We build small six-axis arms for packing lines, rent them out and pay for their repairs.
Each of the 500 arms we build a year needs a harmonic drive (strain wave) gearbox in each of three wrist joints.

1. Supply 1,500 gearboxes a year. We aim at 350 euros each, without motor.
2. The ratio is 60:1. The gearbox gives 7.8 N m continuously and carries 28 N m at starts and stops, both ways, with no end stop.
3. The output carries the next link alone: 180 N in any direction, and a tilting moment of 37 N m at worst.
4. Lost motion at the output stays within 30 arcseconds.
5. It takes our 100 W servo motor: pilot 30 mm, four M4 screws on a 46 mm circle, plain shaft 8 mm thick and 25 mm long. The motor gives 0.32 N m at 3,000 rpm, peaks at 0.95 N m and reaches 6,000 rpm. Its drive can limit the torque.
6. The front end passes through a 56 H7 bore in one link, which centres the gearbox; eight M4 screws on a 65 mm circle hold it. The next link is centred in an 11 mm H7 bore and held by six M4 screws on a 23 mm circle, with threads 8 mm deep.
7. It is at most 85 mm long from output face to motor face, at most 85 mm across, and weighs at most 1.0 kg.
8. It works indoors at 0 to 40 °C, in any attitude, two shifts a day, among dust and splashed water. The greased space is closed to IP64.
9. A fitter can change the motor on the arm with hand keys, without opening the greased space.

## Design

**What the wrist asks of the gear**

1. **Torque.** I expect 65 to 75% efficiency, still to be tested. Rated output then needs 7.8 / (60 × 0.65) = 0.20 N m, and the motor gives 0.32. Its peak would give 0.95 × 60 × 0.75 = 43 N m, which is too much. The drive must hold it to 0.6 N m, or 27 N m at the output. In braking, friction adds to the motor's torque, so the limit is 28 × 0.65 / 60 = 0.30 N m.
2. **Fatigue.** The cup flexes twice per input turn: 3,000 × 2 × 60 = 360,000 times an hour. Endurance sizes it, not yield.

**Getting 37 N m of tilt through a 56 mm bore**

3. **Output bearing.** Two 30 x 42 x 7 ball bearings could stand 11 mm apart if they used all the spare length. Each would take 37 / 0.011 = 3,360 N, above its static rating of about 2.9 kN. One row of crossed rollers does it in less length: 28 rollers of 4 mm on a 36.1 mm circle.
   - Static rating: 44 × (1 − 4 × 0.707/36.1) × 14 × 2.87 × 4 × 0.707 = 4.6 kN, with 2.87 mm of each roller's length on the race.
   - Load: 180 + 2 × 37/0.0361 = 2.2 kN.
   - The inner race is cut into the output flange, and the outer ring is split so the rollers can be laid in. The rings are 54 mm outside and pass the link's bore.
4. **Cup or hat.** A hat-shaped flexing gear turns its diaphragm outward. With 5 mm of diaphragm and a row of M3 heads outside the 34.3 mm barrel, it reaches 55 mm before any bearing goes round it. The motor blocks a through hole anyway, so I take a cup.

**A cup that bends without end**

5. **Teeth.** Two teeth of difference and 60:1 give 120 on the cup and 122 on the ring. About 36 mm fits the space, so the module is 0.3. The cam pushes the cup out by 0.25 mm, less than a module, to spare cup and bearing. The teeth then engage 0.375 mm on the long axis and clear by 0.125 mm on the short one.
6. **Bending.** The wall under the teeth is 0.375 mm. The wave alone bends it to 206,000 × 0.19 × 3 × 0.25/17.1² = 100 MPa, before the teeth concentrate the stress.
7. **Diaphragm.** It is 0.4 mm thick at the boss and tapers to 0.2 mm at 29 mm diameter. At 28 N m the highest shear is 28,000/(2π × 14.5² × 0.2) = 106 MPa. An even 0.2 mm would see 147 MPa at the edge of the boss fillet.
8. **Flare.** The wave grows from 0.21 mm at the inner end of the teeth to 0.29 mm at the mouth. The flanks sink by 0.025 mm toward the mouth, and the tips fall by 0.07 mm toward the inner end, so the whole face can bear.
9. **Materials.** The cup is 42CrMo4, hardened and tempered before cutting and peened last. The ring is ductile iron, so the steel teeth slide on an unlike metal.

**Keeping cup and ring on one centre**

10. **Steel housing.** An off-centre cup bends its diaphragm. The three centring spigots therefore have only 0.01 mm of nominal play. If the housing were aluminium, 40 K of warming would open its 41 mm seat by a further 11.5e-6 × 41 × 40 = 0.019 mm. C45 avoids that.
11. **Aluminium behind.** Cover and adapter hold roughly 75 cm³ of metal. Steel would add about 0.4 kg and break the 1.0 kg limit, so both are 6061-T6.
12. **Floating cam.** A cam fixed to the shaft would force the shaft's centring error into the mesh. An Oldham coupling lets it float 0.1 mm to each side. The price is play: with hub, disc and cam paired to 0.03 mm at most, (0.03/11.5 + 0.03/12.5)/60 is 17 arcseconds.

**One screw circle for two jobs**

13. Cover screws outside the link's screws would need a flange of about 87 mm. Instead, both sets of eight M4 share the 65 mm circle, in sixteen scallops 8 mm wide. The flange stays at 73 mm, and the cover screws keep the gearbox shut when it is off the arm.

**A motor that comes off the arm**

14. A collar closes the slit input shaft on the motor's plain shaft. Its M3 screw lies 8.5 mm off the axis, under a 6 mm side hole. I estimate 2.2 N m of grip at the worst sizes, still to be tested, against 0.95 N m.
15. Two 6901 bearings carry the input shaft, with a lip seal between them and the motor space.

**Torque path to the link**

16. M3 screws at 2 N m pull 2/(0.2 × 0.003) = 3.3 kN. Eight on 44 mm hold the ring gear by friction to 8 × 3,300 × 0.1 × 0.022 = 58 N m. Six M4 at 4.5 N m hold the cup to 6 × 5,600 × 0.1 × 0.0085 = 29 N m. That is close to 28, so four spring pins back them.

**Making 1,500 a year at the price**

- A housing billet weighs about 0.6 kg and costs about a euro. Forging dies spread over 1,500 pieces would cost more than the steel they save, so everything is cut from bar, tube or billet.
- Housing: pilot and both seats turned in one chucking.
- Output flange and outer rings (100Cr6): turned and drilled soft, races hardened, then ground.
- Ring gear: turned, then broached, so the tooth bore runs clear through.
- Cup: bored while thick, thinned from the mouth inward, hobbed and peened.
- Cam, coupling disc and hub: turned and milled; their flanks are gauged and the pieces paired.
- Input shaft: turned, milled, hardened at the seal track, ground at the seats. Pressing plate, thrust collar, retainer and clamp collar: turned.
- Cover: turned and milled. Adapter: milled.
- Bought: rollers, flexible bearing, 6901 bearings, seals, bore cap, O-rings, pins, screws, key, shim and circlip.
- There are no cables or hoses; motor leads run outside.

**Order of assembly**

1. Lay the rollers in the trough between rear ring and flange, close with the front ring, and fit the seal.
2. Screw the bearing to the housing.
3. Centre the cup with the pressing plate; pin and screw it.
4. Spread the cup's mouth oval, slide the ring gear over, and pin and screw it.
5. Build shaft, bearings, coupling and cam into the cover.
6. Grease the gear half full; grease stays put in any attitude.
7. Slide the cover on over two guide pins, which engage over 3 mm before the oval bearing meets the cup. Turn the input slowly meanwhile.
8. Fit the bore cap, clamp collar and adapter.

To change a motor, first prop the next link: its weight can drive the gear backward, and it falls once brake or collar lets go. Then turn the clamp screw under the side hole in the direction that lifts the link, by one turn at most, which is 6° at the link. Raise the prop to the link, loosen the screw, and take out the four M4 screws. If a dead motor's brake stays shut, take these four out first, turn the whole motor instead, and hold it until the prop bears again.

**Check against the brief**

| Need | Verdict |
|---|---|
| 350 euros | Not costed; bar stock, bought rolling parts and races cut into our own rings serve it. Suppliers' quotes must settle both the price and the 1,500 a year before release |
| 60:1 | Met, 120/2; no end stop limits the output |
| 7.8 and 28 N m | Not yet met: the cup lacks fatigue safety at 28 N m; both to be tested with a stronger cup |
| 180 N, 37 N m | Met statically, 4.6 kN against 2.2; life to be tested |
| 30 arcseconds | 17 by sizes, with teeth and key free of play; to be tested |
| Motor and link faces | Met: pilot 56 h7, eight 4.5 mm holes on 65; bore 11 H7, six M4 on 23, 8 mm deep; motor pilot 30 H7, four M4 on 46, and an 8 mm shaft bore that ends 1 mm beyond the 25 mm shaft |
| 6,000 rpm | To be tested; the clamp collar is balanced |
| 85 mm long, 85 mm across | Met, 75 and 73; the longer cup may use up the 10 mm left in length, no more |
| 1.0 kg | About 0.9 by estimate, to be checked with the longer cup: 10 mm more steel housing adds π/4 × (5.4² − 3.8²) × 1 × 7.85 = 91 g |
| Two shifts, 0 to 40 °C | To be tested |
| IP64 | To be tested |
| Motor change | Met as long as the input can be turned to bring the clamp screw under the side hole; a dead motor with its brake on must first be released, or unscrewed and turned whole |

Weak spots:
- The tooth roots have an estimated fatigue safety of only 1.2 at 28 N m before peening. The diaphragm falls to about 1.1 with every centring fit at its limit. A broken cup drops the next link, so both must reach 1.5, as is usual where a break can hurt someone. Before release, a longer cup of stronger steel must pass its fatigue test; it costs length, weight and money.
- The gear depends on the drive's limits, 0.6 N m in driving and 0.3 in braking. They don't govern a motor brake that closes in motion: I must ask the buyer for its torque, which has to stay within 0.3 too.
- The side hole leaves the motor space open to splashes. A rubber plug that comes out by hand must close it before release. The model still has the shorter, weaker cup and lacks this plug.
- The outer steel is bare and oiled, and needs re-oiling, or splashes will rust it. This stays open: either it gets a thin plating that the fits allow for, or the buyer agrees to the upkeep, which he hasn't yet.

design.py (build123d, millimetres) builds the pieces and their assembly, and ends with product, the parts list, where each made piece names the folder of its shop programs. Its other words: bodies: what moves as one, the first standing still; joins: how the copies of a body hold; joints: a tree, each at 0 in the pose drawn; flexible: thin and springy; couples: gears, screws, belts and cables; order: each copy with the way it comes from, and how far; show: about six seconds of the product at work; stands: false if it is held, hung or bolted down; mounted: what a wall, door or bench holds; bends: pressed aside as the other moves; part_of: the larger machine; carries: the load of its use; yearly: how many are made in a year; spec: the ratings, loads, sizes and flows of such a product; tools: tool points with their payload; tolerances: datums, sizes and fits that matter, by piece. Part 1 of 2:

FILE: design.py
"""Strain wave gearbox, size 14, 60:1, with a flange output and an adapter for a 40 mm servo motor.

Each piece is built about Z, which points from the output to the motor.
A name that ends in _AT is a station: a distance behind the output face.
"""
import math

from build123d import *


# ---- Shop standards
EDGE = 0.3  # broken edges and lead-ins
SEAM = 0.2  # chamfer at seams and on small edges
MOUTH = 0.15  # chamfer at the mouths of the mounting and output holes
PILOT_PLAY, SHAFT_PLAY = 0.03, 0.02  # come off each large spigot and each shaft that enters an H7 bore
CENTRE_PLAY = 0.01  # h6 in H7, on the three spigots that centre the cup in the circular spline
BEARING_GRIP, CAM_GRIP, SEAL_GRIP = 0.01, 0.02, 0.2  # interference on the diameter
POINT_ANGLE = 140  # carbide drills
PITCH = {3: 0.5, 4: 0.7}
TAP_DRILL = {3: 2.5, 4: 3.3}
CLEARANCE = {3: 3.4, 4: 4.5}
CAP_HEAD = {3: (5.5, 2.5), 4: (7, 3)}  # ISO 4762: head diameter, key size
M3_COUNTERBORE = 6
PIN_D, DOWEL_D, PIN_LENGTH = 2, 3, 8  # ISO 8752 spring pins, which grip in drilled holes
PIN_DEPTH = PIN_LENGTH / 2
PIN_PLAY = 0.3  # in the piece that a pin only clocks
CORD, GLAND_DEPTH, GLAND_WIDTH = 1, 0.78, 1.35  # O-rings, squeezed by 22%

# ---- Stations along the outside
COLLAR_AT = 0.5
NOSE_AT = 4.5
SPLIT_AT = 9
HOUSING_AT = 15.5
PILOT_AT = 21
FLANGE_AT = 24.5
COVER_AT = 31
SCALLOP_AT = 41.5
ADAPTER_AT = 52
MOTOR_AT = 75

# ---- Output flange: 6 x M4 on 23, bore 11 H7
OUTPUT_D, OUTPUT_FACE_D, OUTPUT_STEP = 31, 29.4, 0.4
OUTPUT_BORE, OUTPUT_BORE_CHAMFER = 11, 0.8
OUTPUT_CIRCLE, OUTPUT_HOLES, OUTPUT_THREAD = 23, 6, 8
LAND_AT, LAND_FILLET, CUP_AT = 5.4, 0.5, 13.5
CAP_WIDTH = 4  # a rubber cap shuts the bore 7.5 behind the face

# ---- Crossed roller bearing
NOSE_D, COLLAR_D, COLLAR_BLEND = 54, 42, 0.2
NOSE_CIRCLE, NOSE_SCREWS, RING_SCREWS, RING_SCREW_ANGLE = 48, 8, 4, 67.5
NOSE_SCREW_LENGTH, RING_SCREW_LENGTH = 16, 10
RING_PIN_ANGLE = 22.5
SEAL_D, SEAL_WIDTH, SEAL_AT = 39.5, 4, 0.8
ROLLERS, ROLLER_D, ROLLER_LENGTH, ROLLER_CIRCLE = 28, 4, 3.8, 36.1  # picked from graded sizes for a light preload
RACE_GAP, RACE_RELIEF = 0.4, 0.4  # lands to the roller circle; half width of the grinding relief
RACE_CASE = 0.8  # depth of the raceways' induction-hardened skin before grinding
RACE_HALF = ROLLER_D / math.sqrt(2)  # half the diagonal of the square raceway
RACE_MOUTH = RACE_HALF - RACE_GAP
INNER_LAND_D, OUTER_LAND_D = ROLLER_CIRCLE - 2 * RACE_GAP, ROLLER_CIRCLE + 2 * RACE_GAP
INNER_APEX_D, OUTER_APEX_D = ROLLER_CIRCLE - 2 * RACE_HALF, ROLLER_CIRCLE + 2 * RACE_HALF

# ---- Housing: pilot 56 h7, 8 x 4.5 on 65
PILOT_D, PILOT_BLEND, FLANGE_D, FLANGE_CHAMFER = 56, 0.3, 73, 0.7
FLANGE_CIRCLE, COVER_SCREWS = 65, 8
MOUNT_ANGLE = 180 / COVER_SCREWS
CAVITY_D = 38
SPIGOT_D, SPIGOT_LENGTH, SPIGOT_ROOM, SPIGOT_BLEND = 41, 3.5, 3.7, 0.2  # the rear ring's spigot and its seat
NOSE_THREAD, SPLINE_THREAD = 6, 5
# Two ISO 2338 dowels take the cover 3 mm before the wave generator meets the cup, and one way round only.
GUIDE_D, GUIDE_LENGTH, GUIDE_DEPTH, GUIDE_PLAY = 3, 14, 4.5, 0.1
GUIDE_CIRCLE, GUIDE_ANGLE = 58, MOUNT_ANGLE / 2

# ---- Gear set
RATIO, MODULE = 60, 0.3
PRESSURE_ANGLE, SHIFT, FACE_WIDTH = 25, -1, 6
CUP_TEETH, RING_TEETH = 2 * RATIO, 2 * RATIO + 2
WAVE = 0.25  # how far the cam pushes the cup out on its long axis; less than a module, to spare the cup and its bearing
CUP_MESH_D = MODULE * (CUP_TEETH + 2 * SHIFT)
CUP_TIP_D, CUP_ROOT_D, ROOT_ROUND = 35.9, CUP_MESH_D - 2.5 * MODULE, 0.06  # ROOT_ROUND: height of the arc that closes each gap
# The cup flares: its wave is 0.21 at the inner end of the teeth and 0.29 at the open end. So that the whole face bears,
# the flanks sink from the middle to the open end, and the tips fall from the middle to the inner end.
LEAD_RELIEF, TIP_RELIEF = 0.025, 0.07  # on the radius
# The ring's convex flanks follow the path of a cup tooth: 0.375 deep in mesh on the long axis, 0.125 clear on the short one.
# Cups and rings are measured over pins and paired to mesh without play, under 0.004 of preload on a flank at most.
RING_MESH_D, RING_TIP_D, RING_ROOT_D = 36, 35.65, 36.7
RING_GAP, RING_FLANK, RING_ARC = 0.43, 28.5, 0.9  # gap and flank angle on the mesh circle, and the flank's radius
CUP_BORE, CUP_WALL, CUP_CORNER, TOOTH_RAMP = 33.9, 0.2, 0.6, 1
CUP_LEAD, CUP_LEAD_LENGTH = 0.2, 0.5  # cone in the cup's mouth
WEB_BAND = 0.02  # plus or minus on the diaphragm's thickness
# The diaphragm is thick at the boss, where the torque shears it most, and as thin as the barrel from WEB_D outward, where it flexes.
DIAPHRAGM, WEB_D = 0.4, 29
CUP_LENGTH = COVER_AT + FACE_WIDTH - CUP_AT
BOSS_D, BOSS_THICK, BOSS_FILLET = 23, 2.4, 0.8
CUP_CIRCLE, CUP_SCREWS, CUP_SCREW_LENGTH, CUP_THREAD = 17, 6, 10, 6.5
CUP_SCREW_ANGLE = 180 / CUP_SCREWS
CUP_PIN_CIRCLE, CUP_PIN_ANGLES = 15, (60, 120, 240, 300)
PLATE_AT = CUP_AT + BOSS_THICK
PLATE_D, PLATE_THICK, PLATE_ROUND, PLATE_SPIGOT, PLATE_BORE = 24, 2.5, 0.6, 4.4, 7
SPLINE_D, SPLINE_SPIGOT, SPLINE_RELIEF_D = 50, 2, 36.8
SPLINE_CIRCLE, SPLINE_SCREWS, SPLINE_SCREW_LENGTH, SPLINE_DOWELS = 44, 8, 10, 2
SPLINE_SCREW_ANGLE = 180 / SPLINE_SCREWS

# ---- Wave generator
# Size 14 flexible bearing, 25.07 x 33.9: the inner ring is 6.35 wide, the outer 6.1.
CAM_D, INNER_WIDTH, OUTER_WIDTH, FLEX_RING = 25.07, 6.35, 6.1, 0.9
BALLS, BALL_D = 23, 3.175
BALL_CIRCLE = (CAM_D + CUP_BORE) / 2
CAGE_WALL, CAGE_WIDTH = 1.2, 4.6
CAM_AT, CAM_SEAT, CAM_RIM_D, CAM_RIM = 30.8, 6.4, 27, 1
BALL_AT = CAM_AT + CAM_SEAT - INNER_WIDTH / 2

# ---- Oldham coupling: the hub drives the disc and the disc the cam, by crossed tenons, so the cam centres itself in the mesh
FLOAT, END_PLAY = 0.1, 0.2  # of the cam on the hub: to each side, and along it
LENGTH_BAND = 0.05  # plus or minus on hub, disc and cam, whose lengths leave the end play
TENON_WIDTH, TENON_HEIGHT, TENON_PLAY, TENON_D, TENON_BORE = 5, 1.5, 0.02, 23, 15
FLANK_BAND, TENON_BAND = 0.01, 0.014  # plus or minus on each flank, and on each width; hub, disc and cam are paired to 0.01 to 0.03 of play
DISC_BORE, DISC_THICK, GROOVE_DEPTH = 18, 3, 1.6
HUB_BORE, HUB_D, HUB_FLANGE_D, HUB_FLANGE, NOTCH_ROOT, NOTCH_CORNER = 8, 13, 25, 2, 6.8, 1.6
CAM_BORE = HUB_D + 2 * FLOAT
DISC_AT = CAM_AT - DISC_THICK
HUB_AT = DISC_AT - HUB_FLANGE
THRUST_AT = CAM_AT + CAM_SEAT + CAM_RIM + END_PLAY
THRUST_D, THRUST_FLANGE, THRUST_NECK_D = 19, 2, 15
KEY_SIZE, KEY_LENGTH, KEY_DEPTH, KEYWAY_DEPTH, KEY_AT = 2, 8, 1.2, 1, 28.5  # DIN 6885
RETAINER_D, RETAINER_THICK, RETAINER_SPIGOT, RETAINER_SCREW_LENGTH = 14, 2, 1, 8

# ---- Input shaft, bearings and clamp
BEARING_BORE, BEARING_D, BEARING_WIDTH, BEARING_AT = 12, 24, 6, 42.6  # two 6901
SHOULDER_AT = BEARING_AT + 2 * BEARING_WIDTH
CLIP_D, CLIP_THICK, CLIP_GROOVE = 25.2, 1.2, 1.3  # DIN 472
CLIP_AT = BEARING_AT - CLIP_THICK
SHIM_BORE, SHIM_THICK = 17, 0.2  # DIN 988, picked from 0.2 to 0.65 to leave the outer rings under 0.05 of end float
SHAFT_AT, JOURNAL_AT, JOURNAL_FILLET, SHAFT_THREAD = 27.3, 43, 0.5, 6.5
LIP_D, INPUT_SEAL_D, INPUT_SEAL_AT = 14, 22, 55.8
RELIEF_WIDTH, RELIEF_DEPTH = 1, 0.2
SLEEVE_D, SLIT = 11, 1
MOTOR_SHAFT_D, MOTOR_SHAFT_LENGTH = 8, 25  # 40 mm servo motor
CLAMP_SCREW_AT, CLAMP_OFFSET = 65, 8.5
CLAMP_D, CLAMP_WIDTH, CLAMP_SEAT, CLAMP_SCREW_LENGTH = 26, 8, 4, 12
CLAMP_RELIEF_D, CLAMP_RELIEF = 11.4, 3  # the collar stays off the stiff roots of the sleeve's four fingers
CLAMP_PIN_AT, CLAMP_PIN_TIP = 63, 4.5  # a radial pin keeps the slack collar on the sleeve, slit over slit; its tip's radius
BALANCE_D, BALANCE_CIRCLE, BALANCE_ANGLE, BALANCE_STEP = 3.2, 18.6, 242, 30  # three holes offset the slit, the counterbore and the pin's hole
CLAMP_AT = CLAMP_SCREW_AT - CLAMP_WIDTH / 2
SHAFT_LENGTH = CLAMP_AT + CLAMP_WIDTH - SHAFT_AT
SHAFT_BORE_DEPTH = CLAMP_AT + CLAMP_WIDTH - (MOTOR_AT - MOTOR_SHAFT_LENGTH) + 1

# ---- Cover
SCALLOPS, SCALLOP_WIDTH, SCALLOP_ROOT_D = 2 * COVER_SCREWS, 8, 57.5
COVER_SCREW_LENGTH = 16
COVER_FLOOR_AT, COVER_END_AT, COVER_SHOULDER_D = 40.4, 60, 20.5

# ---- Adapter
ADAPTER_SIDE, ADAPTER_CORNER, ADAPTER_ROUND, SIDE_HOLE_D = 42, 3, 1, 6
MOTOR_PILOT, MOTOR_CIRCLE, MOTOR_SCREWS, MOTOR_THREAD = 30, 46, 4, 8  # 40 mm servo face: pilot 30 H7, 4 x M4 on 46
ADAPTER_CIRCLE, ADAPTER_SCREWS, ADAPTER_SCREW_ANGLE, ADAPTER_SCREW_LENGTH = 38.4, 4, 58, 20
ADAPTER_GRIP, ADAPTER_THREAD, ADAPTER_PIN_CIRCLE = 14, 7, 36
ADAPTER_LENGTH = MOTOR_AT - ADAPTER_AT

# along the whole face.
RATED_TORQUE, PEAK_TORQUE, RATED_MOMENT, RATED_FORCE = 7.8, 28, 37, 180
MOTOR_TORQUE = 0.32  # the user's 100 W servo motor; its drive must hold the peak to 0.6, which stays under PEAK_TORQUE at 75% efficiency


# ---- Hole patterns, as (x, y)
def polar(diameter, angle):
    return diameter / 2 * math.cos(math.radians(angle)), diameter / 2 * math.sin(math.radians(angle))


def bolt_circle(diameter, count, start=0):
    return [polar(diameter, start + 360 * k / count) for k in range(count)]


OUTPUT_SPOTS = bolt_circle(OUTPUT_CIRCLE, OUTPUT_HOLES)
CUP_SPOTS = bolt_circle(CUP_CIRCLE, CUP_SCREWS, CUP_SCREW_ANGLE)
CUP_PIN_SPOTS = [polar(CUP_PIN_CIRCLE, angle) for angle in CUP_PIN_ANGLES]
NOSE_SPOTS = bolt_circle(NOSE_CIRCLE, NOSE_SCREWS)
RING_SPOTS = bolt_circle(NOSE_CIRCLE, RING_SCREWS, RING_SCREW_ANGLE)
RING_PIN_SPOTS = [polar(NOSE_CIRCLE, RING_PIN_ANGLE)]
COVER_SPOTS = bolt_circle(FLANGE_CIRCLE, COVER_SCREWS)
MOUNT_SPOTS = bolt_circle(FLANGE_CIRCLE, COVER_SCREWS, MOUNT_ANGLE)
GUIDE_SPOTS = [polar(GUIDE_CIRCLE, angle) for angle in (GUIDE_ANGLE, 180 - GUIDE_ANGLE)]
SPLINE_SPOTS = bolt_circle(SPLINE_CIRCLE, SPLINE_SCREWS, SPLINE_SCREW_ANGLE)
DOWEL_SPOTS = bolt_circle(SPLINE_CIRCLE, SPLINE_DOWELS)
BALANCE_SPOTS = [polar(BALANCE_CIRCLE, BALANCE_ANGLE + k * BALANCE_STEP) for k in (-1, 0, 1)]
ADAPTER_SPOTS = bolt_circle(ADAPTER_CIRCLE, ADAPTER_SCREWS, ADAPTER_SCREW_ANGLE)
ADAPTER_PIN_SPOTS = [polar(ADAPTER_PIN_CIRCLE, 0)]
MOTOR_SPOTS = bolt_circle(MOTOR_CIRCLE, MOTOR_SCREWS, 180 / MOTOR_SCREWS)


# ---- Sketches and holes that several pieces use
def half_section(*corners):
    """Half the section of a round piece, from corners (diameter, z) or (diameter, z, chamfer)."""
    with BuildSketch(Plane.XZ) as section:
        Polygon(*[(d / 2, z) for d, z, *_ in corners], align=None)
        for d, z, *size in corners:
            if size:
                chamfer(section.vertices().sort_by_distance((d / 2, z, 0))[0], size[0])
    return section.sketch


def rim(part, diameter, z):
    """The circular edge of that diameter at that height."""
    return [e for e in part.edges().filter_by(GeomType.CIRCLE) if math.isclose(e.radius, diameter / 2) and abs(e.arc_center.Z - z) < 1e-6]


def point_length(diameter):
    return diameter / 2 / math.tan(math.radians(POINT_ANGLE / 2))


def core_depth(size, thread):
    """A blind hole is drilled three pitches deeper than it is tapped."""
    return thread + 3 * PITCH[size]


def drilled(diameter, depth):
    """A blind hole down from the origin, with the drill's point."""
    with BuildPart() as hole:
        revolve(half_section((0, 0), (diameter, 0), (diameter, -depth), (0, -depth - point_length(diameter))), Axis.Z)
    return hole.part


def tapped(size, thread):
    """A blind tapped hole down from the origin."""
    with BuildPart() as hole:
        Cylinder(size / 2, thread, align=(Align.CENTER, Align.CENTER, Align.MAX))
        add(drilled(TAP_DRILL[size], core_depth(size, thread)))
    return hole.part


def mouth(diameter):
    """The chamfer of a hole that goes down from the origin."""
    with BuildPart() as cone:
        Cone(diameter / 2, diameter / 2 + MOUTH, MOUTH, align=(Align.CENTER, Align.CENTER, Align.MAX))
    return cone.part


def tenon_section(plane):
    """Across a tenon of the coupling, which stands down from z = 0 and has a lead-in on each flank."""
    with BuildSketch(plane) as section:
        Rectangle(TENON_WIDTH - TENON_PLAY, TENON_HEIGHT, align=(Align.CENTER, Align.MAX))
        chamfer(section.vertices().group_by(Axis.Y)[0], EDGE)
    return section.sketch


def on_front(spots, z=0):
    """Places on a face that looks toward the output."""
    return [Location((x, y, z), (180, 0, 0)) for x, y in spots]


def on_rear(spots, z):
    """Places on a face that looks toward the motor."""
    return [Location((x, y, z)) for x, y in spots]


def ring_flank(diameter, side):
    """A point on the arched flank of the circular spline's gap about +X."""
    flank = math.radians(RING_FLANK)
    here = math.asin(math.sin(flank) - (diameter - RING_MESH_D) / 2 / RING_ARC)
    return diameter / 2, side * (RING_GAP / 2 + RING_ARC * (math.cos(flank) - math.cos(here)))


def cup_flank(diameter, side, relief=0):
    """A point on the involute flank of the cup's gap about +X, where the hob runs deeper by relief."""
    pressure, shift = math.radians(PRESSURE_ANGLE), SHIFT - relief / MODULE
    here = math.acos(MODULE * CUP_TEETH * math.cos(pressure) / diameter)
    half_gap = (math.pi / 2 - 2 * shift * math.tan(pressure)) / CUP_TEETH + (math.tan(here) - here) - (math.tan(pressure) - pressure)
    return polar(diameter, side * math.degrees(half_gap))


def tooth_gap(flank, open_d, mesh_d, root_d):
    """One gap about +X: two flanks, a rounded root and an open mouth."""
    foot_d = root_d + math.copysign(2 * ROOT_ROUND, open_d - root_d)
    with BuildSketch() as gap:
        with BuildLine():
            for side in (-1, 1):
                ThreePointArc([flank(d, side) for d in (foot_d, mesh_d, open_d)])
            ThreePointArc(flank(foot_d, -1), (root_d / 2, 0), flank(foot_d, 1))
            Line(flank(open_d, -1), flank(open_d, 1))
        make_face()
    return gap.sketch


def ring_gap():
    return tooth_gap(ring_flank, RING_TIP_D - MODULE / 5, RING_MESH_D, RING_ROOT_D)


def cup_gap(relief):
    return tooth_gap(lambda d, side: cup_flank(d, side, relief), CUP_TIP_D + MODULE / 5, CUP_MESH_D, CUP_ROOT_D - 2 * relief)


def hob_cut():
    """What the hob takes out between two teeth of the cup: straight to the middle of the face, then sinking to the open end."""
    sections = [Pos(0, 0, CUP_LENGTH - back) * cup_gap(relief) for back, relief in ((FACE_WIDTH + TOOTH_RAMP, 0), (FACE_WIDTH / 2, 0), (0, LEAD_RELIEF))]
    with BuildPart() as cut:
        loft(sections, ruled=True)
    return cut.part


# ---- Made pieces
def make_output_flange():
    """Output flange and inner ring of the crossed roller bearing. Origin: the output face."""
    with BuildPart() as flange:
        revolve(half_section(
            (OUTPUT_BORE, 0, OUTPUT_BORE_CHAMFER), (OUTPUT_FACE_D, 0), (OUTPUT_FACE_D, OUTPUT_STEP),
            (OUTPUT_D, OUTPUT_STEP, EDGE), (OUTPUT_D, LAND_AT), (INNER_LAND_D, LAND_AT, EDGE),
            (INNER_LAND_D, CUP_AT, EDGE), (OUTPUT_BORE, CUP_AT, EDGE)), Axis.Z)
        fillet(rim(flange, OUTPUT_D, LAND_AT), LAND_FILLET)
        # 90 degree raceway with a relief at its root
        relief_top = INNER_APEX_D + 2 * RACE_RELIEF
        revolve(half_section(
            (ROLLER_CIRCLE, SPLIT_AT - RACE_HALF), (ROLLER_CIRCLE, SPLIT_AT + RACE_HALF),
            (relief_top, SPLIT_AT + RACE_RELIEF), (INNER_APEX_D, SPLIT_AT + RACE_RELIEF),
            (INNER_APEX_D, SPLIT_AT - RACE_RELIEF), (relief_top, SPLIT_AT - RACE_RELIEF)), Axis.Z, mode=Mode.SUBTRACT)
        with Locations(on_front(OUTPUT_SPOTS)):
            add(tapped(4, OUTPUT_THREAD), mode=Mode.SUBTRACT)
            add(mouth(4), mode=Mode.SUBTRACT)
        # the cup is screwed and pinned to blind holes from inside
        with Locations(on_rear(CUP_SPOTS, CUP_AT)):
            add(tapped(4, CUP_THREAD), mode=Mode.SUBTRACT)
        with Locations(on_rear(CUP_PIN_SPOTS, CUP_AT)):
            add(drilled(PIN_D, PIN_DEPTH), mode=Mode.SUBTRACT)
    return flange.part


def make_front_ring():
    """Front half of the outer ring, with the collar that holds the output seal. Origin: the collar's edge."""
    face, floor, back = NOSE_AT - COLLAR_AT, SEAL_AT + SEAL_WIDTH - COLLAR_AT, SPLIT_AT - COLLAR_AT
    with BuildPart() as ring:
        revolve(half_section(
            (SEAL_D, 0, EDGE), (COLLAR_D, 0, SEAM), (COLLAR_D, face), (NOSE_D, face, EDGE), (NOSE_D, back, SEAM),
            (OUTER_APEX_D, back), (OUTER_APEX_D, back - RACE_RELIEF), (OUTER_APEX_D - 2 * RACE_RELIEF, back - RACE_RELIEF),
            (OUTER_LAND_D, back - RACE_MOUTH), (OUTER_LAND_D, floor), (SEAL_D, floor)), Axis.Z)
        fillet(rim(ring, COLLAR_D, face), COLLAR_BLEND)
        with Locations(NOSE_SPOTS + RING_SPOTS):
            Hole(CLEARANCE[3] / 2)
    return ring.part


def make_rear_ring():
    """Rear half of the outer ring; its spigot centres the bearing in the housing. Origin: the split between the halves."""
    land, back, spigot_d = CUP_AT - SPLIT_AT, HOUSING_AT - SPLIT_AT, SPIGOT_D - CENTRE_PLAY
    with BuildPart() as ring:
        revolve(half_section(
            (OUTER_APEX_D, 0), (NOSE_D, 0, SEAM), (NOSE_D, back, SEAM), (spigot_d, back), (spigot_d, back + SPIGOT_LENGTH, EDGE),
            (CAVITY_D, back + SPIGOT_LENGTH), (CAVITY_D, land), (OUTER_LAND_D, land), (OUTER_LAND_D, RACE_MOUTH),
            (OUTER_APEX_D - 2 * RACE_RELIEF, RACE_RELIEF), (OUTER_APEX_D, RACE_RELIEF)), Axis.Z)
        fillet(rim(ring, spigot_d, back), SPIGOT_BLEND)
        with Locations(NOSE_SPOTS):
            Hole(CLEARANCE[3] / 2)
        with Locations(RING_SPOTS):
            Hole(3 / 2)
        with Locations(RING_PIN_SPOTS):
            Hole((PIN_D + PIN_PLAY) / 2)
    return ring.part


def make_housing():
    """Housing with the mounting pilot and flange. Origin: the face that carries the output bearing."""
    pilot, flange, back = PILOT_AT - HOUSING_AT, FLANGE_AT - HOUSING_AT, COVER_AT - HOUSING_AT
    gland_d, pilot_d = SPIGOT_D + 2 * GLAND_WIDTH, PILOT_D - PILOT_PLAY / 2  # the pilot is in the middle of h7
    with BuildPart() as housing:
        revolve(half_section(
            (CAVITY_D, SPIGOT_ROOM), (SPIGOT_D, SPIGOT_ROOM), (SPIGOT_D, GLAND_DEPTH, EDGE), (gland_d, GLAND_DEPTH), (gland_d, 0),
            (NOSE_D, 0, SEAM), (NOSE_D, pilot), (pilot_d, pilot, EDGE), (pilot_d, flange), (FLANGE_D, flange, FLANGE_CHAMFER),
            (FLANGE_D, back, EDGE), (CAVITY_D, back, EDGE)), Axis.Z)
        fillet(rim(housing, pilot_d, flange), PILOT_BLEND)
        with Locations(MOUNT_SPOTS):
            Hole(CLEARANCE[4] / 2)
        with Locations(COVER_SPOTS):
            Hole(4 / 2)
        for spots, diameter in ((MOUNT_SPOTS, CLEARANCE[4]), (COVER_SPOTS, 4)):
            with Locations(on_front(spots, flange)):
                add(mouth(diameter), mode=Mode.SUBTRACT)
        with Locations(on_front(NOSE_SPOTS)):
            add(tapped(3, NOSE_THREAD), mode=Mode.SUBTRACT)
        with Locations(on_rear(SPLINE_SPOTS, back)):
            add(tapped(3, SPLINE_THREAD), mode=Mode.SUBTRACT)
        with Locations(on_front(RING_PIN_SPOTS)):
            add(drilled(PIN_D, PIN_DEPTH), mode=Mode.SUBTRACT)
        with Locations(on_rear(GUIDE_SPOTS, back)):
            add(drilled(GUIDE_D, GUIDE_DEPTH + 0.5), mode=Mode.SUBTRACT)
        with Locations(on_rear(DOWEL_SPOTS, back)):
            add(drilled(DOWEL_D, PIN_DEPTH), mode=Mode.SUBTRACT)
    return housing.part


def make_circular_spline():
    """The fixed internal gear; its rim centres the cover. Origin: the face that lies on the housing"""
    spigot_d, rim_d = CAVITY_D - CENTRE_PLAY, SPLINE_D - PILOT_PLAY
    gap = ring_gap()
    with BuildPart() as spline:
        revolve(half_section(
            (SPLINE_RELIEF_D, -SPLINE_SPIGOT), (spigot_d, -SPLINE_SPIGOT, EDGE), (spigot_d, 0), (rim_d, 0, SEAM),
            (rim_d, FACE_WIDTH, EDGE), (RING_TIP_D, FACE_WIDTH), (RING_TIP_D, 0, EDGE), (SPLINE_RELIEF_D, 0)), Axis.Z)
        with Locations(SPLINE_SPOTS):
            Hole(CLEARANCE[3] / 2)
        with Locations(DOWEL_SPOTS):
            Hole(DOWEL_D / 2)
        with BuildSketch():
            with PolarLocations(0, RING_TEETH):
                add(gap)
        extrude(amount=FACE_WIDTH, dir=(0, 0, 1), mode=Mode.SUBTRACT)
    return spline.part


def make_flexspline():
    """The toothed cup, drawn round as it is made; the wave generator springs it oval. Origin: the boss's face"""
    barrel_d, band = CUP_BORE + 2 * CUP_WALL, CUP_LENGTH - FACE_WIDTH
    root, corner = BOSS_THICK - DIAPHRAGM, BOSS_THICK - CUP_WALL
    gap = hob_cut()
    with BuildPart() as cup:
        revolve(half_section(
            (OUTPUT_BORE, 0, SEAM), (BOSS_D, 0, SEAM), (BOSS_D, root), (WEB_D, corner), (barrel_d, corner), (barrel_d, band - TOOTH_RAMP),
            (CUP_TIP_D - 2 * TIP_RELIEF, band), (CUP_TIP_D, band + FACE_WIDTH / 2), (CUP_TIP_D, CUP_LENGTH, EDGE),
            (CUP_BORE + 2 * CUP_LEAD, CUP_LENGTH), (CUP_BORE, CUP_LENGTH - CUP_LEAD_LENGTH),
            (CUP_BORE, BOSS_THICK), (OUTPUT_BORE, BOSS_THICK, EDGE)), Axis.Z)
        fillet(rim(cup, CUP_BORE, BOSS_THICK), CUP_CORNER)
        fillet(rim(cup, barrel_d, corner), CUP_CORNER + CUP_WALL)
        fillet(rim(cup, BOSS_D, root), BOSS_FILLET)
        with Locations(CUP_SPOTS):
            Hole(CLEARANCE[4] / 2)
        with Locations(CUP_PIN_SPOTS):
            Hole(PIN_D / 2)
        with PolarLocations(0, CUP_TEETH, 180 / CUP_TEETH):
            add(gap, mode=Mode.SUBTRACT)
    return cup.part


def make_pressing_plate():
    """Clamps the cup's boss; its spigot centres the cup on the flange and stops the bore cap. Origin: the clamping face"""
    spigot_d = OUTPUT_BORE - CENTRE_PLAY
    with BuildPart() as plate:
        revolve(half_section(
            (PLATE_BORE, -PLATE_SPIGOT, EDGE), (spigot_d, -PLATE_SPIGOT, EDGE), (spigot_d, 0), (PLATE_D, 0),
            (PLATE_D, PLATE_THICK, SEAM), (PLATE_BORE, PLATE_THICK, EDGE)), Axis.Z)
        fillet(rim(plate, PLATE_D, 0), PLATE_ROUND)
        with Locations(CUP_SPOTS):
            Hole(CLEARANCE[4] / 2)
        with Locations(CUP_PIN_SPOTS):
            Hole((PIN_D + PIN_PLAY) / 2)
    return plate.part


def make_cam():
    """The oval plug of the wave generator; long axis and tenons along Y. Origin: its front face"""
    back = CAM_SEAT + CAM_RIM
    with BuildPart() as cam:
        revolve(half_section((TENON_BORE, -TENON_HEIGHT), (TENON_D, -TENON_HEIGHT, 2 * EDGE), (TENON_D, 0), (TENON_BORE, 0)), Axis.Z)
        extrude(tenon_section(Plane.XZ), TENON_D, both=True, mode=Mode.INTERSECT)
        with BuildSketch():
            Ellipse((CAM_D + CAM_GRIP) / 2 - WAVE, (CAM_D + CAM_GRIP) / 2 + WAVE)
        extrude(amount=CAM_SEAT)
        chamfer(cam.edges().filter_by(GeomType.ELLIPSE).sort_by(SortBy.LENGTH)[-2:].sort_by(Axis.Z)[0], EDGE)
        revolve(half_section((0, CAM_SEAT), (CAM_RIM_D, CAM_SEAT), (CAM_RIM_D, back, SEAM), (0, back)), Axis.Z)
        Hole(CAM_BORE / 2)
        chamfer(rim(cam, CAM_BORE, 0) + rim(cam, CAM_BORE, back), EDGE)
    return cam.part


def make_coupling_disc():
    """Oldham disc: tenons along X in front, a groove along Y behind. Its rim keeps the flexible bearing on the cam. Origin: its front face"""
    with BuildPart() as disc:
        revolve(half_section((DISC_BORE, -TENON_HEIGHT), (CAM_RIM_D, -TENON_HEIGHT), (CAM_RIM_D, 0), (DISC_BORE, 0)), Axis.Z)
        extrude(tenon_section(Plane.YZ), CAM_RIM_D, both=True, mode=Mode.INTERSECT)
        revolve(half_section((DISC_BORE, 0), (CAM_RIM_D, 0), (CAM_RIM_D, DISC_THICK, SEAM), (DISC_BORE, DISC_THICK, SEAM)), Axis.Z)
        with BuildSketch(Plane.XY.offset(DISC_THICK)):
            Rectangle(TENON_WIDTH, 2 * CAM_RIM_D)
        extrude(amount=-GROOVE_DEPTH, mode=Mode.SUBTRACT)
    return disc.part


def make_hub():
    """Keyed and clamped on the input shaft; the notches in its flange drive the coupling disc. Origin: its front face"""
    back = THRUST_AT - HUB_AT
    with BuildPart() as hub:
        revolve(half_section(
            (HUB_BORE, 0, EDGE), (HUB_FLANGE_D, 0, EDGE), (HUB_FLANGE_D, HUB_FLANGE, EDGE), (HUB_D, HUB_FLANGE),
            (HUB_D, back, EDGE), (HUB_BORE, back, EDGE)), Axis.Z)
        with BuildSketch():
            with PolarLocations(NOTCH_ROOT + HUB_FLANGE_D / 4, 2):
                RectangleRounded(HUB_FLANGE_D / 2, TENON_WIDTH, NOTCH_CORNER)
            Rectangle(HUB_BORE / 2 + KEYWAY_DEPTH, KEY_SIZE, align=(Align.MIN, Align.CENTER))
        extrude(amount=back, mode=Mode.SUBTRACT)
    return hub.part


def make_thrust_collar():
    """Clamped between the hub and the input bearings' inner rings; its flange takes the cam's rearward thrust. Origin: its front face"""
    back = BEARING_AT - THRUST_AT
    with BuildPart() as collar:
        revolve(half_section(
            (HUB_BORE, 0, EDGE), (THRUST_D, 0, SEAM), (THRUST_D, THRUST_FLANGE, SEAM), (THRUST_NECK_D, THRUST_FLANGE),
            (THRUST_NECK_D, back, SEAM), (HUB_BORE, back, EDGE)), Axis.Z)
    return collar.part


def make_retainer():
    """Clamps hub, thrust collar and inner rings on the input shaft. Origin: the face that lies on the hub"""
    spigot_d = HUB_BORE - 2 * SHAFT_PLAY
    with BuildPart() as retainer:
        revolve(half_section(
            (CLEARANCE[3], -RETAINER_THICK), (RETAINER_D, -RETAINER_THICK, EDGE), (RETAINER_D, 0, SEAM), (spigot_d, 0),
            (spigot_d, RETAINER_SPIGOT, EDGE), (CLEARANCE[3], RETAINER_SPIGOT)), Axis.Z)
    return retainer.part


def make_input_shaft():
    """Keyed to the hub in front, bored and slit crosswise for the motor's shaft behind. Origin: its front end"""
    journal, shoulder, sleeve = JOURNAL_AT - SHAFT_AT, SHOULDER_AT - SHAFT_AT, CLAMP_AT - SHAFT_AT
    seat_d, sleeve_d = HUB_BORE - SHAFT_PLAY, SLEEVE_D - SHAFT_PLAY
    journal_d, relief_d = BEARING_BORE + BEARING_GRIP, BEARING_BORE - 2 * RELIEF_DEPTH  # the journal is m5
    with BuildPart() as shaft:
        revolve(half_section(
            (0, 0), (seat_d, 0, EDGE), (seat_d, journal), (journal_d, journal, EDGE),
            (journal_d, shoulder - RELIEF_WIDTH), (relief_d, shoulder - RELIEF_WIDTH), (relief_d, shoulder),
            (LIP_D, shoulder, SEAM), (LIP_D, sleeve, 2 * EDGE), (sleeve_d, sleeve), (sleeve_d, SHAFT_LENGTH, EDGE),
            (0, SHAFT_LENGTH)), Axis.Z)
        fillet(rim(shaft, seat_d, journal), JOURNAL_FILLET)
        with Locations((0, 0, SHAFT_LENGTH)):
            add(drilled(MOTOR_SHAFT_D, SHAFT_BORE_DEPTH), mode=Mode.SUBTRACT)
        chamfer(rim(shaft, MOTOR_SHAFT_D, SHAFT_LENGTH), EDGE)
        with Locations(on_front([(0, 0)])):
            add(tapped(3, SHAFT_THREAD), mode=Mode.SUBTRACT)
        with BuildSketch(Plane.YZ.offset(HUB_BORE / 2)):
            with Locations((0, KEY_AT - SHAFT_AT + KEY_LENGTH / 2)):
                SlotOverall(KEY_LENGTH, KEY_SIZE, rotation=90)
        extrude(amount=-KEY_DEPTH, mode=Mode.SUBTRACT)
        with BuildSketch(Plane.YZ):
            with Locations((0, CLAMP_PIN_AT - SHAFT_AT)):
                Circle((PIN_D + PIN_PLAY) / 2)
        extrude(amount=SLEEVE_D, mode=Mode.SUBTRACT)
        with BuildSketch(Plane.XY.offset(SHAFT_LENGTH)):
            Rectangle(SLIT, LIP_D)
            Rectangle(LIP_D, SLIT)
        extrude(amount=-(CLAMP_WIDTH - SLIT / 2), mode=Mode.SUBTRACT)
    return shaft.part


def make_clamp_collar():
    """Closes the slit sleeve on the motor's shaft; three small holes balance it. Origin: its front face"""
    across = Plane.YZ.shift_origin((0, CLAMP_OFFSET, CLAMP_WIDTH / 2))
    with BuildPart() as collar:
        revolve(half_section(
            (CLAMP_RELIEF_D, 0, EDGE), (CLAMP_D, 0, EDGE), (CLAMP_D, CLAMP_WIDTH, EDGE), (SLEEVE_D, CLAMP_WIDTH, EDGE),
            (SLEEVE_D, CLAMP_RELIEF + SEAM), (CLAMP_RELIEF_D, CLAMP_RELIEF)), Axis.Z)
        with BuildSketch(Plane.YZ):
            with Locations((0, CLAMP_PIN_AT - CLAMP_AT)):
                Circle(PIN_D / 2)
        extrude(amount=CLAMP_D, mode=Mode.SUBTRACT)
        with BuildSketch():
            Rectangle(SLIT, CLAMP_D, align=(Align.CENTER, Align.MIN))
        extrude(amount=CLAMP_WIDTH, mode=Mode.SUBTRACT)
        with Locations(BALANCE_SPOTS):
            Hole(BALANCE_D / 2)
        for start, diameter in ((-CLAMP_D / 2, 3), (0, CLEARANCE[3]), (CLAMP_SEAT, M3_COUNTERBORE)):
            with BuildSketch(across.offset(start)):
                Circle(diameter / 2)
            extrude(amount=CLAMP_D, mode=Mode.SUBTRACT)
    return collar.part


def make_cover():
    """Scalloped rear cover with the input bearings' seat. Origin: the face that lies on the housing."""
    floor, clip, shoulder = COVER_FLOOR_AT - COVER_AT, CLIP_AT - COVER_AT, SHOULDER_AT + SHIM_THICK - COVER_AT
    back, seal, end = ADAPTER_AT - COVER_AT, INPUT_SEAL_AT - COVER_AT, COVER_END_AT - COVER_AT
    boss_d, gland_d = MOTOR_PILOT - PILOT_PLAY, SPLINE_D + 2 * GLAND_WIDTH
    with BuildPart() as cover:
        revolve(half_section(
            (gland_d, 0), (FLANGE_D, 0, EDGE), (FLANGE_D, back, SEAM), (boss_d, back), (boss_d, end, 2 * EDGE),
            (INPUT_SEAL_D, end, EDGE), (INPUT_SEAL_D, seal), (COVER_SHOULDER_D, seal), (COVER_SHOULDER_D, shoulder),
            (BEARING_D, shoulder), (BEARING_D, floor, EDGE), (SPLINE_D, floor),
            (SPLINE_D, GLAND_DEPTH, EDGE), (gland_d, GLAND_DEPTH)), Axis.Z)
        with BuildSketch(Plane.XY.offset(clip)):
            Circle(CLIP_D / 2)
        extrude(amount=CLIP_GROOVE, mode=Mode.SUBTRACT)
        with BuildSketch(Plane.XY.offset(SCALLOP_AT - COVER_AT)):
            with PolarLocations(SCALLOP_ROOT_D / 2 + SCALLOP_WIDTH, SCALLOPS):
                SlotOverall(2 * SCALLOP_WIDTH, SCALLOP_WIDTH)
        extrude(amount=ADAPTER_AT - SCALLOP_AT, mode=Mode.SUBTRACT)
        with Locations(COVER_SPOTS + MOUNT_SPOTS):
            Hole(CLEARANCE[4] / 2)
        with Locations(on_rear(ADAPTER_SPOTS, back)):
            add(tapped(3, ADAPTER_THREAD), mode=Mode.SUBTRACT)
        with Locations(on_rear(ADAPTER_PIN_SPOTS, back)):
            add(drilled(PIN_D, PIN_DEPTH), mode=Mode.SUBTRACT)
        with Locations(on_front(GUIDE_SPOTS)):
            add(drilled(GUIDE_D + GUIDE_PLAY, GUIDE_LENGTH - GUIDE_DEPTH + 0.5), mode=Mode.SUBTRACT)
    return cover.part


def make_adapter():
    """Square motor adapter; the side hole lets a key reach the clamp screw. Origin: the face that lies on the cover."""
    side = Plane(origin=(-CLAMP_OFFSET, ADAPTER_SIDE / 2, CLAMP_SCREW_AT - ADAPTER_AT), z_dir=(0, 1, 0))
    with BuildPart() as adapter:
        with BuildSketch():
            RectangleRounded(ADAPTER_SIDE, ADAPTER_SIDE, ADAPTER_CORNER)
            Circle(MOTOR_PILOT / 2, mode=Mode.SUBTRACT)
        extrude(amount=ADAPTER_LENGTH)
        fillet(adapter.faces().sort_by(Axis.Z)[-1].outer_wire().edges(), ADAPTER_ROUND)
        chamfer(rim(adapter, MOTOR_PILOT, 0) + rim(adapter, MOTOR_PILOT, ADAPTER_LENGTH), EDGE)
        with Locations(side):
            CounterSinkHole(SIDE_HOLE_D / 2, SIDE_HOLE_D / 2 + EDGE, ADAPTER_SIDE / 2 - CLAMP_OFFSET / 2, 90)
        with Locations(on_rear(ADAPTER_SPOTS, ADAPTER_LENGTH)):
            CounterBoreHole(CLEARANCE[3] / 2, M3_COUNTERBORE / 2, ADAPTER_LENGTH - ADAPTER_GRIP)
        with Locations(on_rear(MOTOR_SPOTS, ADAPTER_LENGTH)):
            add(tapped(4, MOTOR_THREAD), mode=Mode.SUBTRACT)
        with Locations(on_front(ADAPTER_PIN_SPOTS)):
            add(drilled(PIN_D + PIN_PLAY, PIN_DEPTH + 0.5), mode=Mode.SUBTRACT)
    return adapter.part


# ---- Bought pieces
def make_cap_screw(size, length):
    head, key = CAP_HEAD[size]
    with BuildPart() as screw:
        revolve(half_section((0, size), (head, size, size / 12), (head, 0), (size, 0), (size, -length, 0.12 * size), (0, -length)), Axis.Z)
        with BuildSketch(Plane.XY.offset(size)):
            RegularPolygon(key / 2, 6, major_radius=False)
        extrude(amount=-0.55 * size, mode=Mode.SUBTRACT)
    return screw.part


def make_spring_pin(diameter):
    """ISO 8752, as it sits in its hole; free, it is 0.3 to 0.5 larger."""
    bore = 0.6 * diameter
    with BuildPart() as pin:
        revolve(half_section((bore, 0), (diameter, 0, SEAM), (diameter, PIN_LENGTH, SEAM), (bore, PIN_LENGTH)), Axis.Z)
        Box(diameter, diameter / 10, PIN_LENGTH, align=(Align.MIN, Align.CENTER, Align.MIN), mode=Mode.SUBTRACT)
    return pin.part


def make_guide_pin():
    with BuildPart() as pin:
        revolve(half_section((0, 0), (GUIDE_D, 0, EDGE), (GUIDE_D, GUIDE_LENGTH, EDGE), (0, GUIDE_LENGTH)), Axis.Z)
    return pin.part


def make_shim():
    with BuildPart() as shim:
        with BuildSketch():
            Circle((BEARING_D - 0.1) / 2)
            Circle(SHIM_BORE / 2, mode=Mode.SUBTRACT)
        extrude(amount=SHIM_THICK)
    return shim.part


def make_roller():
    with BuildPart() as roller:
        Cylinder(ROLLER_D / 2, ROLLER_LENGTH)
        chamfer(roller.edges().filter_by(GeomType.CIRCLE), SEAM)
    return roller.part


def make_lip_seal(shaft_d, seat_d):
    """Rubber-cased shaft seal, closed side at z = 0; its lip is drawn 0.15 into the shaft, its case 0.1 into the seat."""
    outer_d = seat_d + SEAL_GRIP
    with BuildPart() as seal:
        revolve(half_section(
            (outer_d, 0, SEAM), (outer_d, SEAL_WIDTH, EDGE), (outer_d - 2.2, SEAL_WIDTH), (outer_d - 2.2, 1.2),
            (shaft_d + 3.2, 1.2), (shaft_d + 2.4, 3.4), (shaft_d + 0.8, 3.4), (shaft_d - 0.3, 2.7),
            (shaft_d + 0.8, 1.2), (shaft_d + 0.2, 0.6), (shaft_d + 2, 0.6), (shaft_d + 2.4, 0)), Axis.Z)
    return seal.part


def make_bore_cap():
    """Rubber-cased end cap, closed side at z = 0; it is drawn 0.1 into the bore."""
    outer_d = OUTPUT_BORE + SEAL_GRIP
    with BuildPart() as cap:
        revolve(half_section(
            (0, 0), (outer_d, 0, SEAM), (outer_d, CAP_WIDTH, EDGE), (outer_d - 2, CAP_WIDTH), (outer_d - 2, 1), (0, 1)), Axis.Z)
    return cap.part


def make_o_ring(bore, cord):
    with BuildPart() as ring:
        Torus((bore + cord) / 2, cord / 2)
    return ring.part


def make_bearing_inner():
    with BuildPart() as ring:
        revolve(half_section((BEARING_BORE, 0, EDGE), (15.8, 0), (15.8, BEARING_WIDTH), (BEARING_BORE, BEARING_WIDTH, EDGE)), Axis.Z)
    return ring.part


def make_bearing_outer():
    with BuildPart() as ring:
        revolve(half_section((15.9, 0), (BEARING_D, 0, EDGE), (BEARING_D, BEARING_WIDTH, EDGE), (15.9, BEARING_WIDTH)), Axis.Z)
    return ring.part


def make_flex_race(fit_d, width):
    """A thin ring of the flexible bearing with its ball groove, oval as the cam holds it. Origin: the middle of the balls."""
    land_d, half = fit_d + math.copysign(2 * FLEX_RING, BALL_CIRCLE - fit_d), width / 2
    with BuildPart() as race:
        revolve(half_section((fit_d, -half, EDGE), (land_d, -half), (land_d, half), (fit_d, half, EDGE)), Axis.Z)
        Torus(BALL_CIRCLE / 2, BALL_D / 2 + 0.02, mode=Mode.SUBTRACT)
        stretch = 2 * WAVE / fit_d
        scale(by=(1 - stretch, 1 + stretch, 1))
    return race.part


def ball_spots():
    return [(x * (1 - 2 * WAVE / BALL_CIRCLE), y * (1 + 2 * WAVE / BALL_CIRCLE), 0) for x, y in bolt_circle(BALL_CIRCLE, BALLS, 90)]


def make_ball():
    with BuildPart() as ball:
        Sphere(BALL_D / 2)
    return ball.part


def make_cage():
    with BuildPart() as cage:
        with BuildSketch():
            Circle((BALL_CIRCLE + CAGE_WALL) / 2)
            Circle((BALL_CIRCLE - CAGE_WALL) / 2, mode=Mode.SUBTRACT)
        extrude(amount=CAGE_WIDTH / 2, both=True)
        with Locations(ball_spots()):
            Sphere(BALL_D / 2 + 0.03, mode=Mode.SUBTRACT)
    return cage.part


def make_key():
    with BuildPart() as key:
        with BuildSketch(Plane.YZ):
            SlotOverall(KEY_LENGTH, KEY_SIZE, rotation=90)
        extrude(amount=KEY_SIZE)
    return key.part


def make_circlip():
    eyes = [polar(BEARING_D - 3.4, angle) for angle in (-22, 22)]
    with BuildPart() as clip:
        with BuildSketch():
            Circle(CLIP_D / 2)
            with Locations((0.5, 0)):
                Circle(CLIP_D / 2 - 2.1, mode=Mode.SUBTRACT)
            Polygon((0, 0), polar(2 * CLIP_D, -16), polar(2 * CLIP_D, 16), align=None, mode=Mode.SUBTRACT)
            with Locations(eyes):
                Circle(1.9)
                Circle(1, mode=Mode.SUBTRACT)
        extrude(amount=CLIP_THICK)
    return clip.part

# ---- Places: the gearbox lies on its rim, output toward -x
HEIGHT = FLANGE_D / 2
AXIS = Plane(origin=(0, 0, HEIGHT), x_dir=(0, 0, 1), z_dir=(1, 0, 0)).location
FORWARD = Rot(180, 0, 0)
INPUT_ANGLE = Rot(0, 0, 90)  # the clamp screw faces the side hole


def at(station, spot=(0, 0)):
    return AXIS * Pos(*spot, station)


def on_input(station):
    return at(station) * INPUT_ANGLE


def roller_place(k):
    """Neighbouring rollers lie crosswise."""
    return at(SPLIT_AT) * Rot(0, 0, 360 * k / ROLLERS) * Pos(ROLLER_CIRCLE / 2, 0, 0) * Rot(0, 45 * (-1) ** k, 0)


if __name__ == "__main__":
    roller, ball, pin, dowel = make_roller(), make_ball(), make_spring_pin(PIN_D), make_spring_pin(DOWEL_D)
    bearing_inner, bearing_outer, guide_pin = make_bearing_inner(), make_bearing_outer(), make_guide_pin()
    nose_screw, ring_screw = make_cap_screw(3, NOSE_SCREW_LENGTH), make_cap_screw(3, RING_SCREW_LENGTH)
    cup_screw, spline_screw = make_cap_screw(4, CUP_SCREW_LENGTH), make_cap_screw(3, SPLINE_SCREW_LENGTH)
    cover_screw, adapter_screw = make_cap_screw(4, COVER_SCREW_LENGTH), make_cap_screw(3, ADAPTER_SCREW_LENGTH)
    assembly = Compound(children=[
        at(HOUSING_AT) * make_housing(),  # Housing-1
        at(0) * make_output_flange(),  # Output flange-1
        at(COLLAR_AT) * make_front_ring(),  # Front ring-1
        at(SPLIT_AT) * make_rear_ring(),  # Rear ring-1
        *[roller_place(k) * roller for k in range(ROLLERS)],  # Roller
        at(SEAL_AT) * make_lip_seal(OUTPUT_D, SEAL_D),  # Output seal-1
        *[at(NOSE_AT, spot) * FORWARD * ring_screw for spot in RING_SPOTS],  # Ring screw
        *[at(NOSE_AT, spot) * FORWARD * nose_screw for spot in NOSE_SPOTS],  # Nose screw
        at(HOUSING_AT + GLAND_DEPTH / 2) * make_o_ring(SPIGOT_D, CORD),  # Front O-ring-1
        at(CUP_AT) * make_flexspline(),  # Flexspline-1
        at(PLATE_AT) * make_pressing_plate(),  # Pressing plate-1
        at(PLATE_AT - PLATE_SPIGOT - CAP_WIDTH) * make_bore_cap(),  # Bore cap-1
        *[at(CUP_AT - PIN_DEPTH, spot) * pin for spot in CUP_PIN_SPOTS],  # Cup pin
        *[at(PLATE_AT + PLATE_THICK, spot) * cup_screw for spot in CUP_SPOTS],  # Cup screw
        at(COVER_AT) * make_circular_spline(),  # Circular spline-1
        *[at(COVER_AT - PIN_DEPTH, spot) * dowel for spot in DOWEL_SPOTS],  # Spline dowel
        *[at(COVER_AT + FACE_WIDTH, spot) * spline_screw for spot in SPLINE_SPOTS],  # Spline screw
        on_input(CAM_AT) * make_cam(),  # Cam-1
        on_input(BALL_AT) * make_flex_race(CAM_D, INNER_WIDTH),  # Flexible bearing inner ring-1
        on_input(BALL_AT) * make_flex_race(CUP_BORE, OUTER_WIDTH),  # Flexible bearing outer ring-1
        on_input(BALL_AT) * make_cage(),  # Flexible bearing cage-1
        *[on_input(BALL_AT) * Pos(spot) * ball for spot in ball_spots()],  # Flexible bearing ball
        on_input(DISC_AT) * make_coupling_disc(),  # Coupling disc-1
        on_input(HUB_AT) * make_hub(),  # Hub-1
        on_input(THRUST_AT) * make_thrust_collar(),  # Thrust collar-1
        on_input(HUB_AT) * make_retainer(),  # Retainer-1
        on_input(HUB_AT - RETAINER_THICK) * FORWARD * make_cap_screw(3, RETAINER_SCREW_LENGTH),  # Retainer screw-1
        on_input(SHAFT_AT) * make_input_shaft(),  # Input shaft-1
        on_input(KEY_AT + KEY_LENGTH / 2) * Pos(HUB_BORE / 2 - KEY_DEPTH, 0, 0) * make_key(),  # Key-1
        *[at(BEARING_AT + k * BEARING_WIDTH) * bearing_inner for k in range(2)],  # Input bearing inner ring
        *[at(BEARING_AT + k * BEARING_WIDTH) * bearing_outer for k in range(2)],  # Input bearing outer ring
        at(CLIP_AT) * make_circlip(),  # Circlip-1
        at(SHOULDER_AT) * make_shim(),  # Shim-1
        at(INPUT_SEAL_AT + SEAL_WIDTH) * FORWARD * make_lip_seal(LIP_D, INPUT_SEAL_D),  # Input seal-1
        on_input(CLAMP_AT) * make_clamp_collar(),  # Clamp collar-1
        on_input(CLAMP_SCREW_AT) * Pos(CLAMP_SEAT, CLAMP_OFFSET, 0) * Rot(0, 90, 0) * make_cap_screw(3, CLAMP_SCREW_LENGTH),  # Clamp screw-1
        on_input(CLAMP_PIN_AT) * Pos(CLAMP_PIN_TIP, 0, 0) * Rot(0, 90, 0) * pin,  # Collar pin-1
        at(COVER_AT + GLAND_DEPTH / 2) * make_o_ring(SPLINE_D, CORD),  # Rear O-ring-1
        at(COVER_AT) * make_cover(),  # Cover-1
        *[at(SCALLOP_AT, spot) * cover_screw for spot in COVER_SPOTS],  # Cover screw
        at(ADAPTER_AT) * make_adapter(),  # Adapter-1
        *[at(ADAPTER_AT + ADAPTER_GRIP, spot) * adapter_screw for spot in ADAPTER_SPOTS],  # Adapter screw
        at(HOUSING_AT - PIN_DEPTH, *RING_PIN_SPOTS) * pin,  # Clocking pin-1
        at(ADAPTER_AT - PIN_DEPTH, *ADAPTER_PIN_SPOTS) * pin,  # Clocking pin-2
        *[at(COVER_AT - GUIDE_DEPTH, spot) * guide_pin for spot in GUIDE_SPOTS],  # Guide pin
    ])


def copies(name, count):
    return [f"{name}-{k + 1}" for k in range(count)]


def black_screw(size, length):
    return {"bought": f"ISO4762 M{size}x{length}", "finish": "blackened steel"}


def spring_pin(diameter):
    return {"bought": f"slotted spring pin ISO 8752 {diameter} x {PIN_LENGTH}", "material": "spring steel", "finish": "blackened steel"}


def from_front(*names, travel=30):
    return {"put": list(names), "from": [-1, 0, 0], "travel": travel}


def from_rear(*names, travel=30):
    return {"put": list(names), "from": [1, 0, 0], "travel": travel}


def roller_way(k):
    """A roller drops into the raceway along the rear ring's flank: from in front and outside, at 45 degrees."""
    up, toward_viewer = polar(2, 360 * k / ROLLERS)
    return [-1, -toward_viewer, up]


def gauged_flanks(along, width, z):
    """The four flanks of two opposite tenons or slots of the coupling, which run along X or Y."""
    middle = (DISC_BORE + TENON_D) / 4
    spots = [(end * middle, side * width / 2) for end in (-1, 1) for side in (-1, 1)]
    return [{"at": [u, v, z] if along == "X" else [v, u, z], "place": FLANK_BAND} for u, v in spots]


def fit(diameter, z, size):
    """A round face of that diameter at that height, and its ISO 286 class on the size as drawn."""
    return {"at": [0, 0, z], "d": diameter, "size": size}


def gauged_face(diameter, z, band):
    """A flat face at that height, held to plus or minus band."""
    return {"at": [*polar(diameter, 45), z], "place": band}


FLEX_NAME = f"flexible ball bearing {CAM_D} x {CUP_BORE} x {INNER_WIDTH}/{OUTER_WIDTH} for a size 14 wave generator"
GUIDE_PINS = copies("Guide pin", len(GUIDE_SPOTS))
FLEX_BEARING = ["Flexible bearing inner ring-1", "Flexible bearing outer ring-1", "Flexible bearing cage-1", *copies("Flexible bearing ball", BALLS)]

# No motor, cable or board: the gearbox is sold bare, and the user's servo motor turns the input.
# Every screw is class 12.9 and set with threadlocker: M3 at 2 N m and M4 at 4.5, but the adapter's at 1.4 and the cover's
# at 2.5. The ground split between the outer rings is closed with a film of anaerobic flange sealant, and the gear chamber
# is half full of grease. Threadlocker, sealant and grease are not drawn
product = {
    "name": f"Strain wave gearbox, size 14, {RATIO}:1",
    "yearly": 1500,
    "pieces": {
        "Housing": {"folder": "housing", "material": "steel C45", "finish": "steel"},
        "Output flange": {"folder": "output_flange", "material": "bearing steel 100Cr6", "finish": "steel"},
        "Front ring": {"folder": "front_ring", "material": "bearing steel 100Cr6", "finish": "steel"},
        "Rear ring": {"folder": "rear_ring", "material": "bearing steel 100Cr6", "finish": "steel"},
        "Circular spline": {"folder": "circular_spline", "material": "ductile iron", "finish": "steel"},
        "Flexspline": {"folder": "flexspline", "material": "alloy steel 42CrMo4", "finish": "steel", "flexible": True},
        "Pressing plate": {"folder": "pressing_plate", "material": "steel C45", "finish": "blackened steel"},
        "Cam": {"folder": "cam", "material": "alloy steel 42CrMo4", "finish": "steel"},
        "Coupling disc": {"folder": "coupling_disc", "material": "phosphor bronze", "finish": "bronze"},
        "Hub": {"folder": "hub", "material": "steel C45", "finish": "steel"},
        "Thrust collar": {"folder": "thrust_collar", "material": "phosphor bronze", "finish": "bronze"},
        "Retainer": {"folder": "retainer", "material": "steel C45", "finish": "blackened steel"},
        "Input shaft": {"folder": "input_shaft", "material": "alloy steel 42CrMo4", "finish": "steel"},
        "Clamp collar": {"folder": "clamp_collar", "material": "alloy steel 42CrMo4", "finish": "blackened steel"},
        "Cover": {"folder": "cover", "material": "aluminium 6061-T6", "finish": "aluminium"},
        "Adapter": {"folder": "adapter", "material": "aluminium 6061-T6", "finish": "aluminium"},
        "Roller": {"bought": f"cylindrical bearing roller {ROLLER_D} x {ROLLER_LENGTH}", "material": "bearing steel 100Cr6", "finish": "steel"},
        "Flexible bearing inner ring": {"bought": FLEX_NAME, "material": "bearing steel 100Cr6", "finish": "steel"},
        "Flexible bearing outer ring": {"bought": FLEX_NAME, "material": "bearing steel 100Cr6", "finish": "steel"},
        "Flexible bearing ball": {"bought": FLEX_NAME, "material": "bearing steel 100Cr6", "finish": "chrome"},
        "Flexible bearing cage": {"bought": FLEX_NAME, "material": "PA6", "finish": "brown plastic"},
        "Input bearing inner ring": {"bought": "BEARING 6901", "grams": 3},
        "Input bearing outer ring": {"bought": "BEARING 6901", "grams": 7},
        # The output seal is no ISO 6194 size: it and the cap are ordered to size from a seal maker. Both lip seals and the
        # cap have a steel case under a thin rubber skin, which takes their interference; they are drawn all rubber
        "Output seal": {"bought": f"radial shaft seal {OUTPUT_D} x {SEAL_D} x {SEAL_WIDTH} NBR", "material": "rubber NBR", "finish": "black rubber"},
        "Input seal": {"bought": f"radial shaft seal {LIP_D} x {INPUT_SEAL_D} x {SEAL_WIDTH} NBR", "material": "rubber NBR", "finish": "black rubber"},
        "Bore cap": {"bought": f"sealing end cap {OUTPUT_BORE} x {CAP_WIDTH} NBR", "material": "rubber NBR", "finish": "black rubber"},
        "Front O-ring": {"bought": f"ORING {SPIGOT_D}x{CORD}", "material": "rubber NBR"},
        "Rear O-ring": {"bought": f"ORING {SPLINE_D}x{CORD}", "material": "rubber NBR"},
        "Circlip": {"bought": f"circlip DIN 472 {BEARING_D} x {CLIP_THICK}", "material": "spring steel", "finish": "blackened steel", "flexible": True},
        "Shim": {"bought": f"shim ring DIN 988 {SHIM_BORE} x {BEARING_D} x {SHIM_THICK}", "material": "spring steel", "finish": "steel"},
        "Guide pin": {"bought": f"ISO2338 {GUIDE_D}x{GUIDE_LENGTH}"},
        "Key": {"bought": f"parallel key DIN 6885 A {KEY_SIZE} x {KEY_SIZE} x {KEY_LENGTH}", "material": "steel C45", "finish": "steel"},
        "Cup pin": spring_pin(PIN_D),
        "Clocking pin": spring_pin(PIN_D),
        "Collar pin": spring_pin(PIN_D),
        "Spline dowel": spring_pin(DOWEL_D),
        "Nose screw": black_screw(3, NOSE_SCREW_LENGTH),
        "Ring screw": black_screw(3, RING_SCREW_LENGTH),
        "Cup screw": black_screw(4, CUP_SCREW_LENGTH),
        "Spline screw": black_screw(3, SPLINE_SCREW_LENGTH),
        "Retainer screw": black_screw(3, RETAINER_SCREW_LENGTH),
        "Clamp screw": black_screw(3, CLAMP_SCREW_LENGTH),
        "Cover screw": black_screw(4, COVER_SCREW_LENGTH),
        "Adapter screw": black_screw(3, ADAPTER_SCREW_LENGTH),
    },
    "bodies": {
        "housing": ["Housing-1"],
        "output": ["Output flange-1", "Flexspline-1", "Pressing plate-1", "Bore cap-1", *copies("Cup pin", len(CUP_PIN_SPOTS)), *copies("Cup screw", CUP_SCREWS)],
        "input": ["Input shaft-1", "Key-1", "Hub-1", "Coupling disc-1", "Cam-1", "Thrust collar-1", "Retainer-1", "Retainer screw-1",
                  "Clamp collar-1", "Clamp screw-1", "Collar pin-1", *copies("Input bearing inner ring", 2), *FLEX_BEARING],
    },
    "joins": [
        ["Output seal-1", "Front ring-1", "press"],
        ["Input seal-1", "Cover-1", "press"],
        ["Bore cap-1", "Output flange-1", "press"],
        ["Flexible bearing inner ring-1", "Cam-1", "press"],
        ["Clamp collar-1", "Input shaft-1", "clamp"],
        ["Clocking pin-1", "Housing-1", "press"],
        ["Clocking pin-2", "Cover-1", "press"],
        ["Collar pin-1", "Clamp collar-1", "press"],
        *[[name, "Housing-1", "press"] for name in GUIDE_PINS],
        *[[name, seat, "press"] for name in copies("Cup pin", len(CUP_PIN_SPOTS)) for seat in ("Output flange-1", "Flexspline-1")],
        *[[name, seat, "press"] for name in copies("Spline dowel", SPLINE_DOWELS) for seat in ("Housing-1", "Circular spline-1")],
        *[[name, "Input shaft-1", "press"] for name in copies("Input bearing inner ring", 2)],
    ],
    "joints": [
        {"name": "Output", "type": "hinge", "on": "housing", "moves": "output", "at": [SPLIT_AT, 0, HEIGHT], "axis": [1, 0, 0]},
        {"name": "input", "type": "hinge", "on": "housing", "moves": "input", "at": [BEARING_AT + BEARING_WIDTH, 0, HEIGHT], "axis": [1, 0, 0]},
    ],
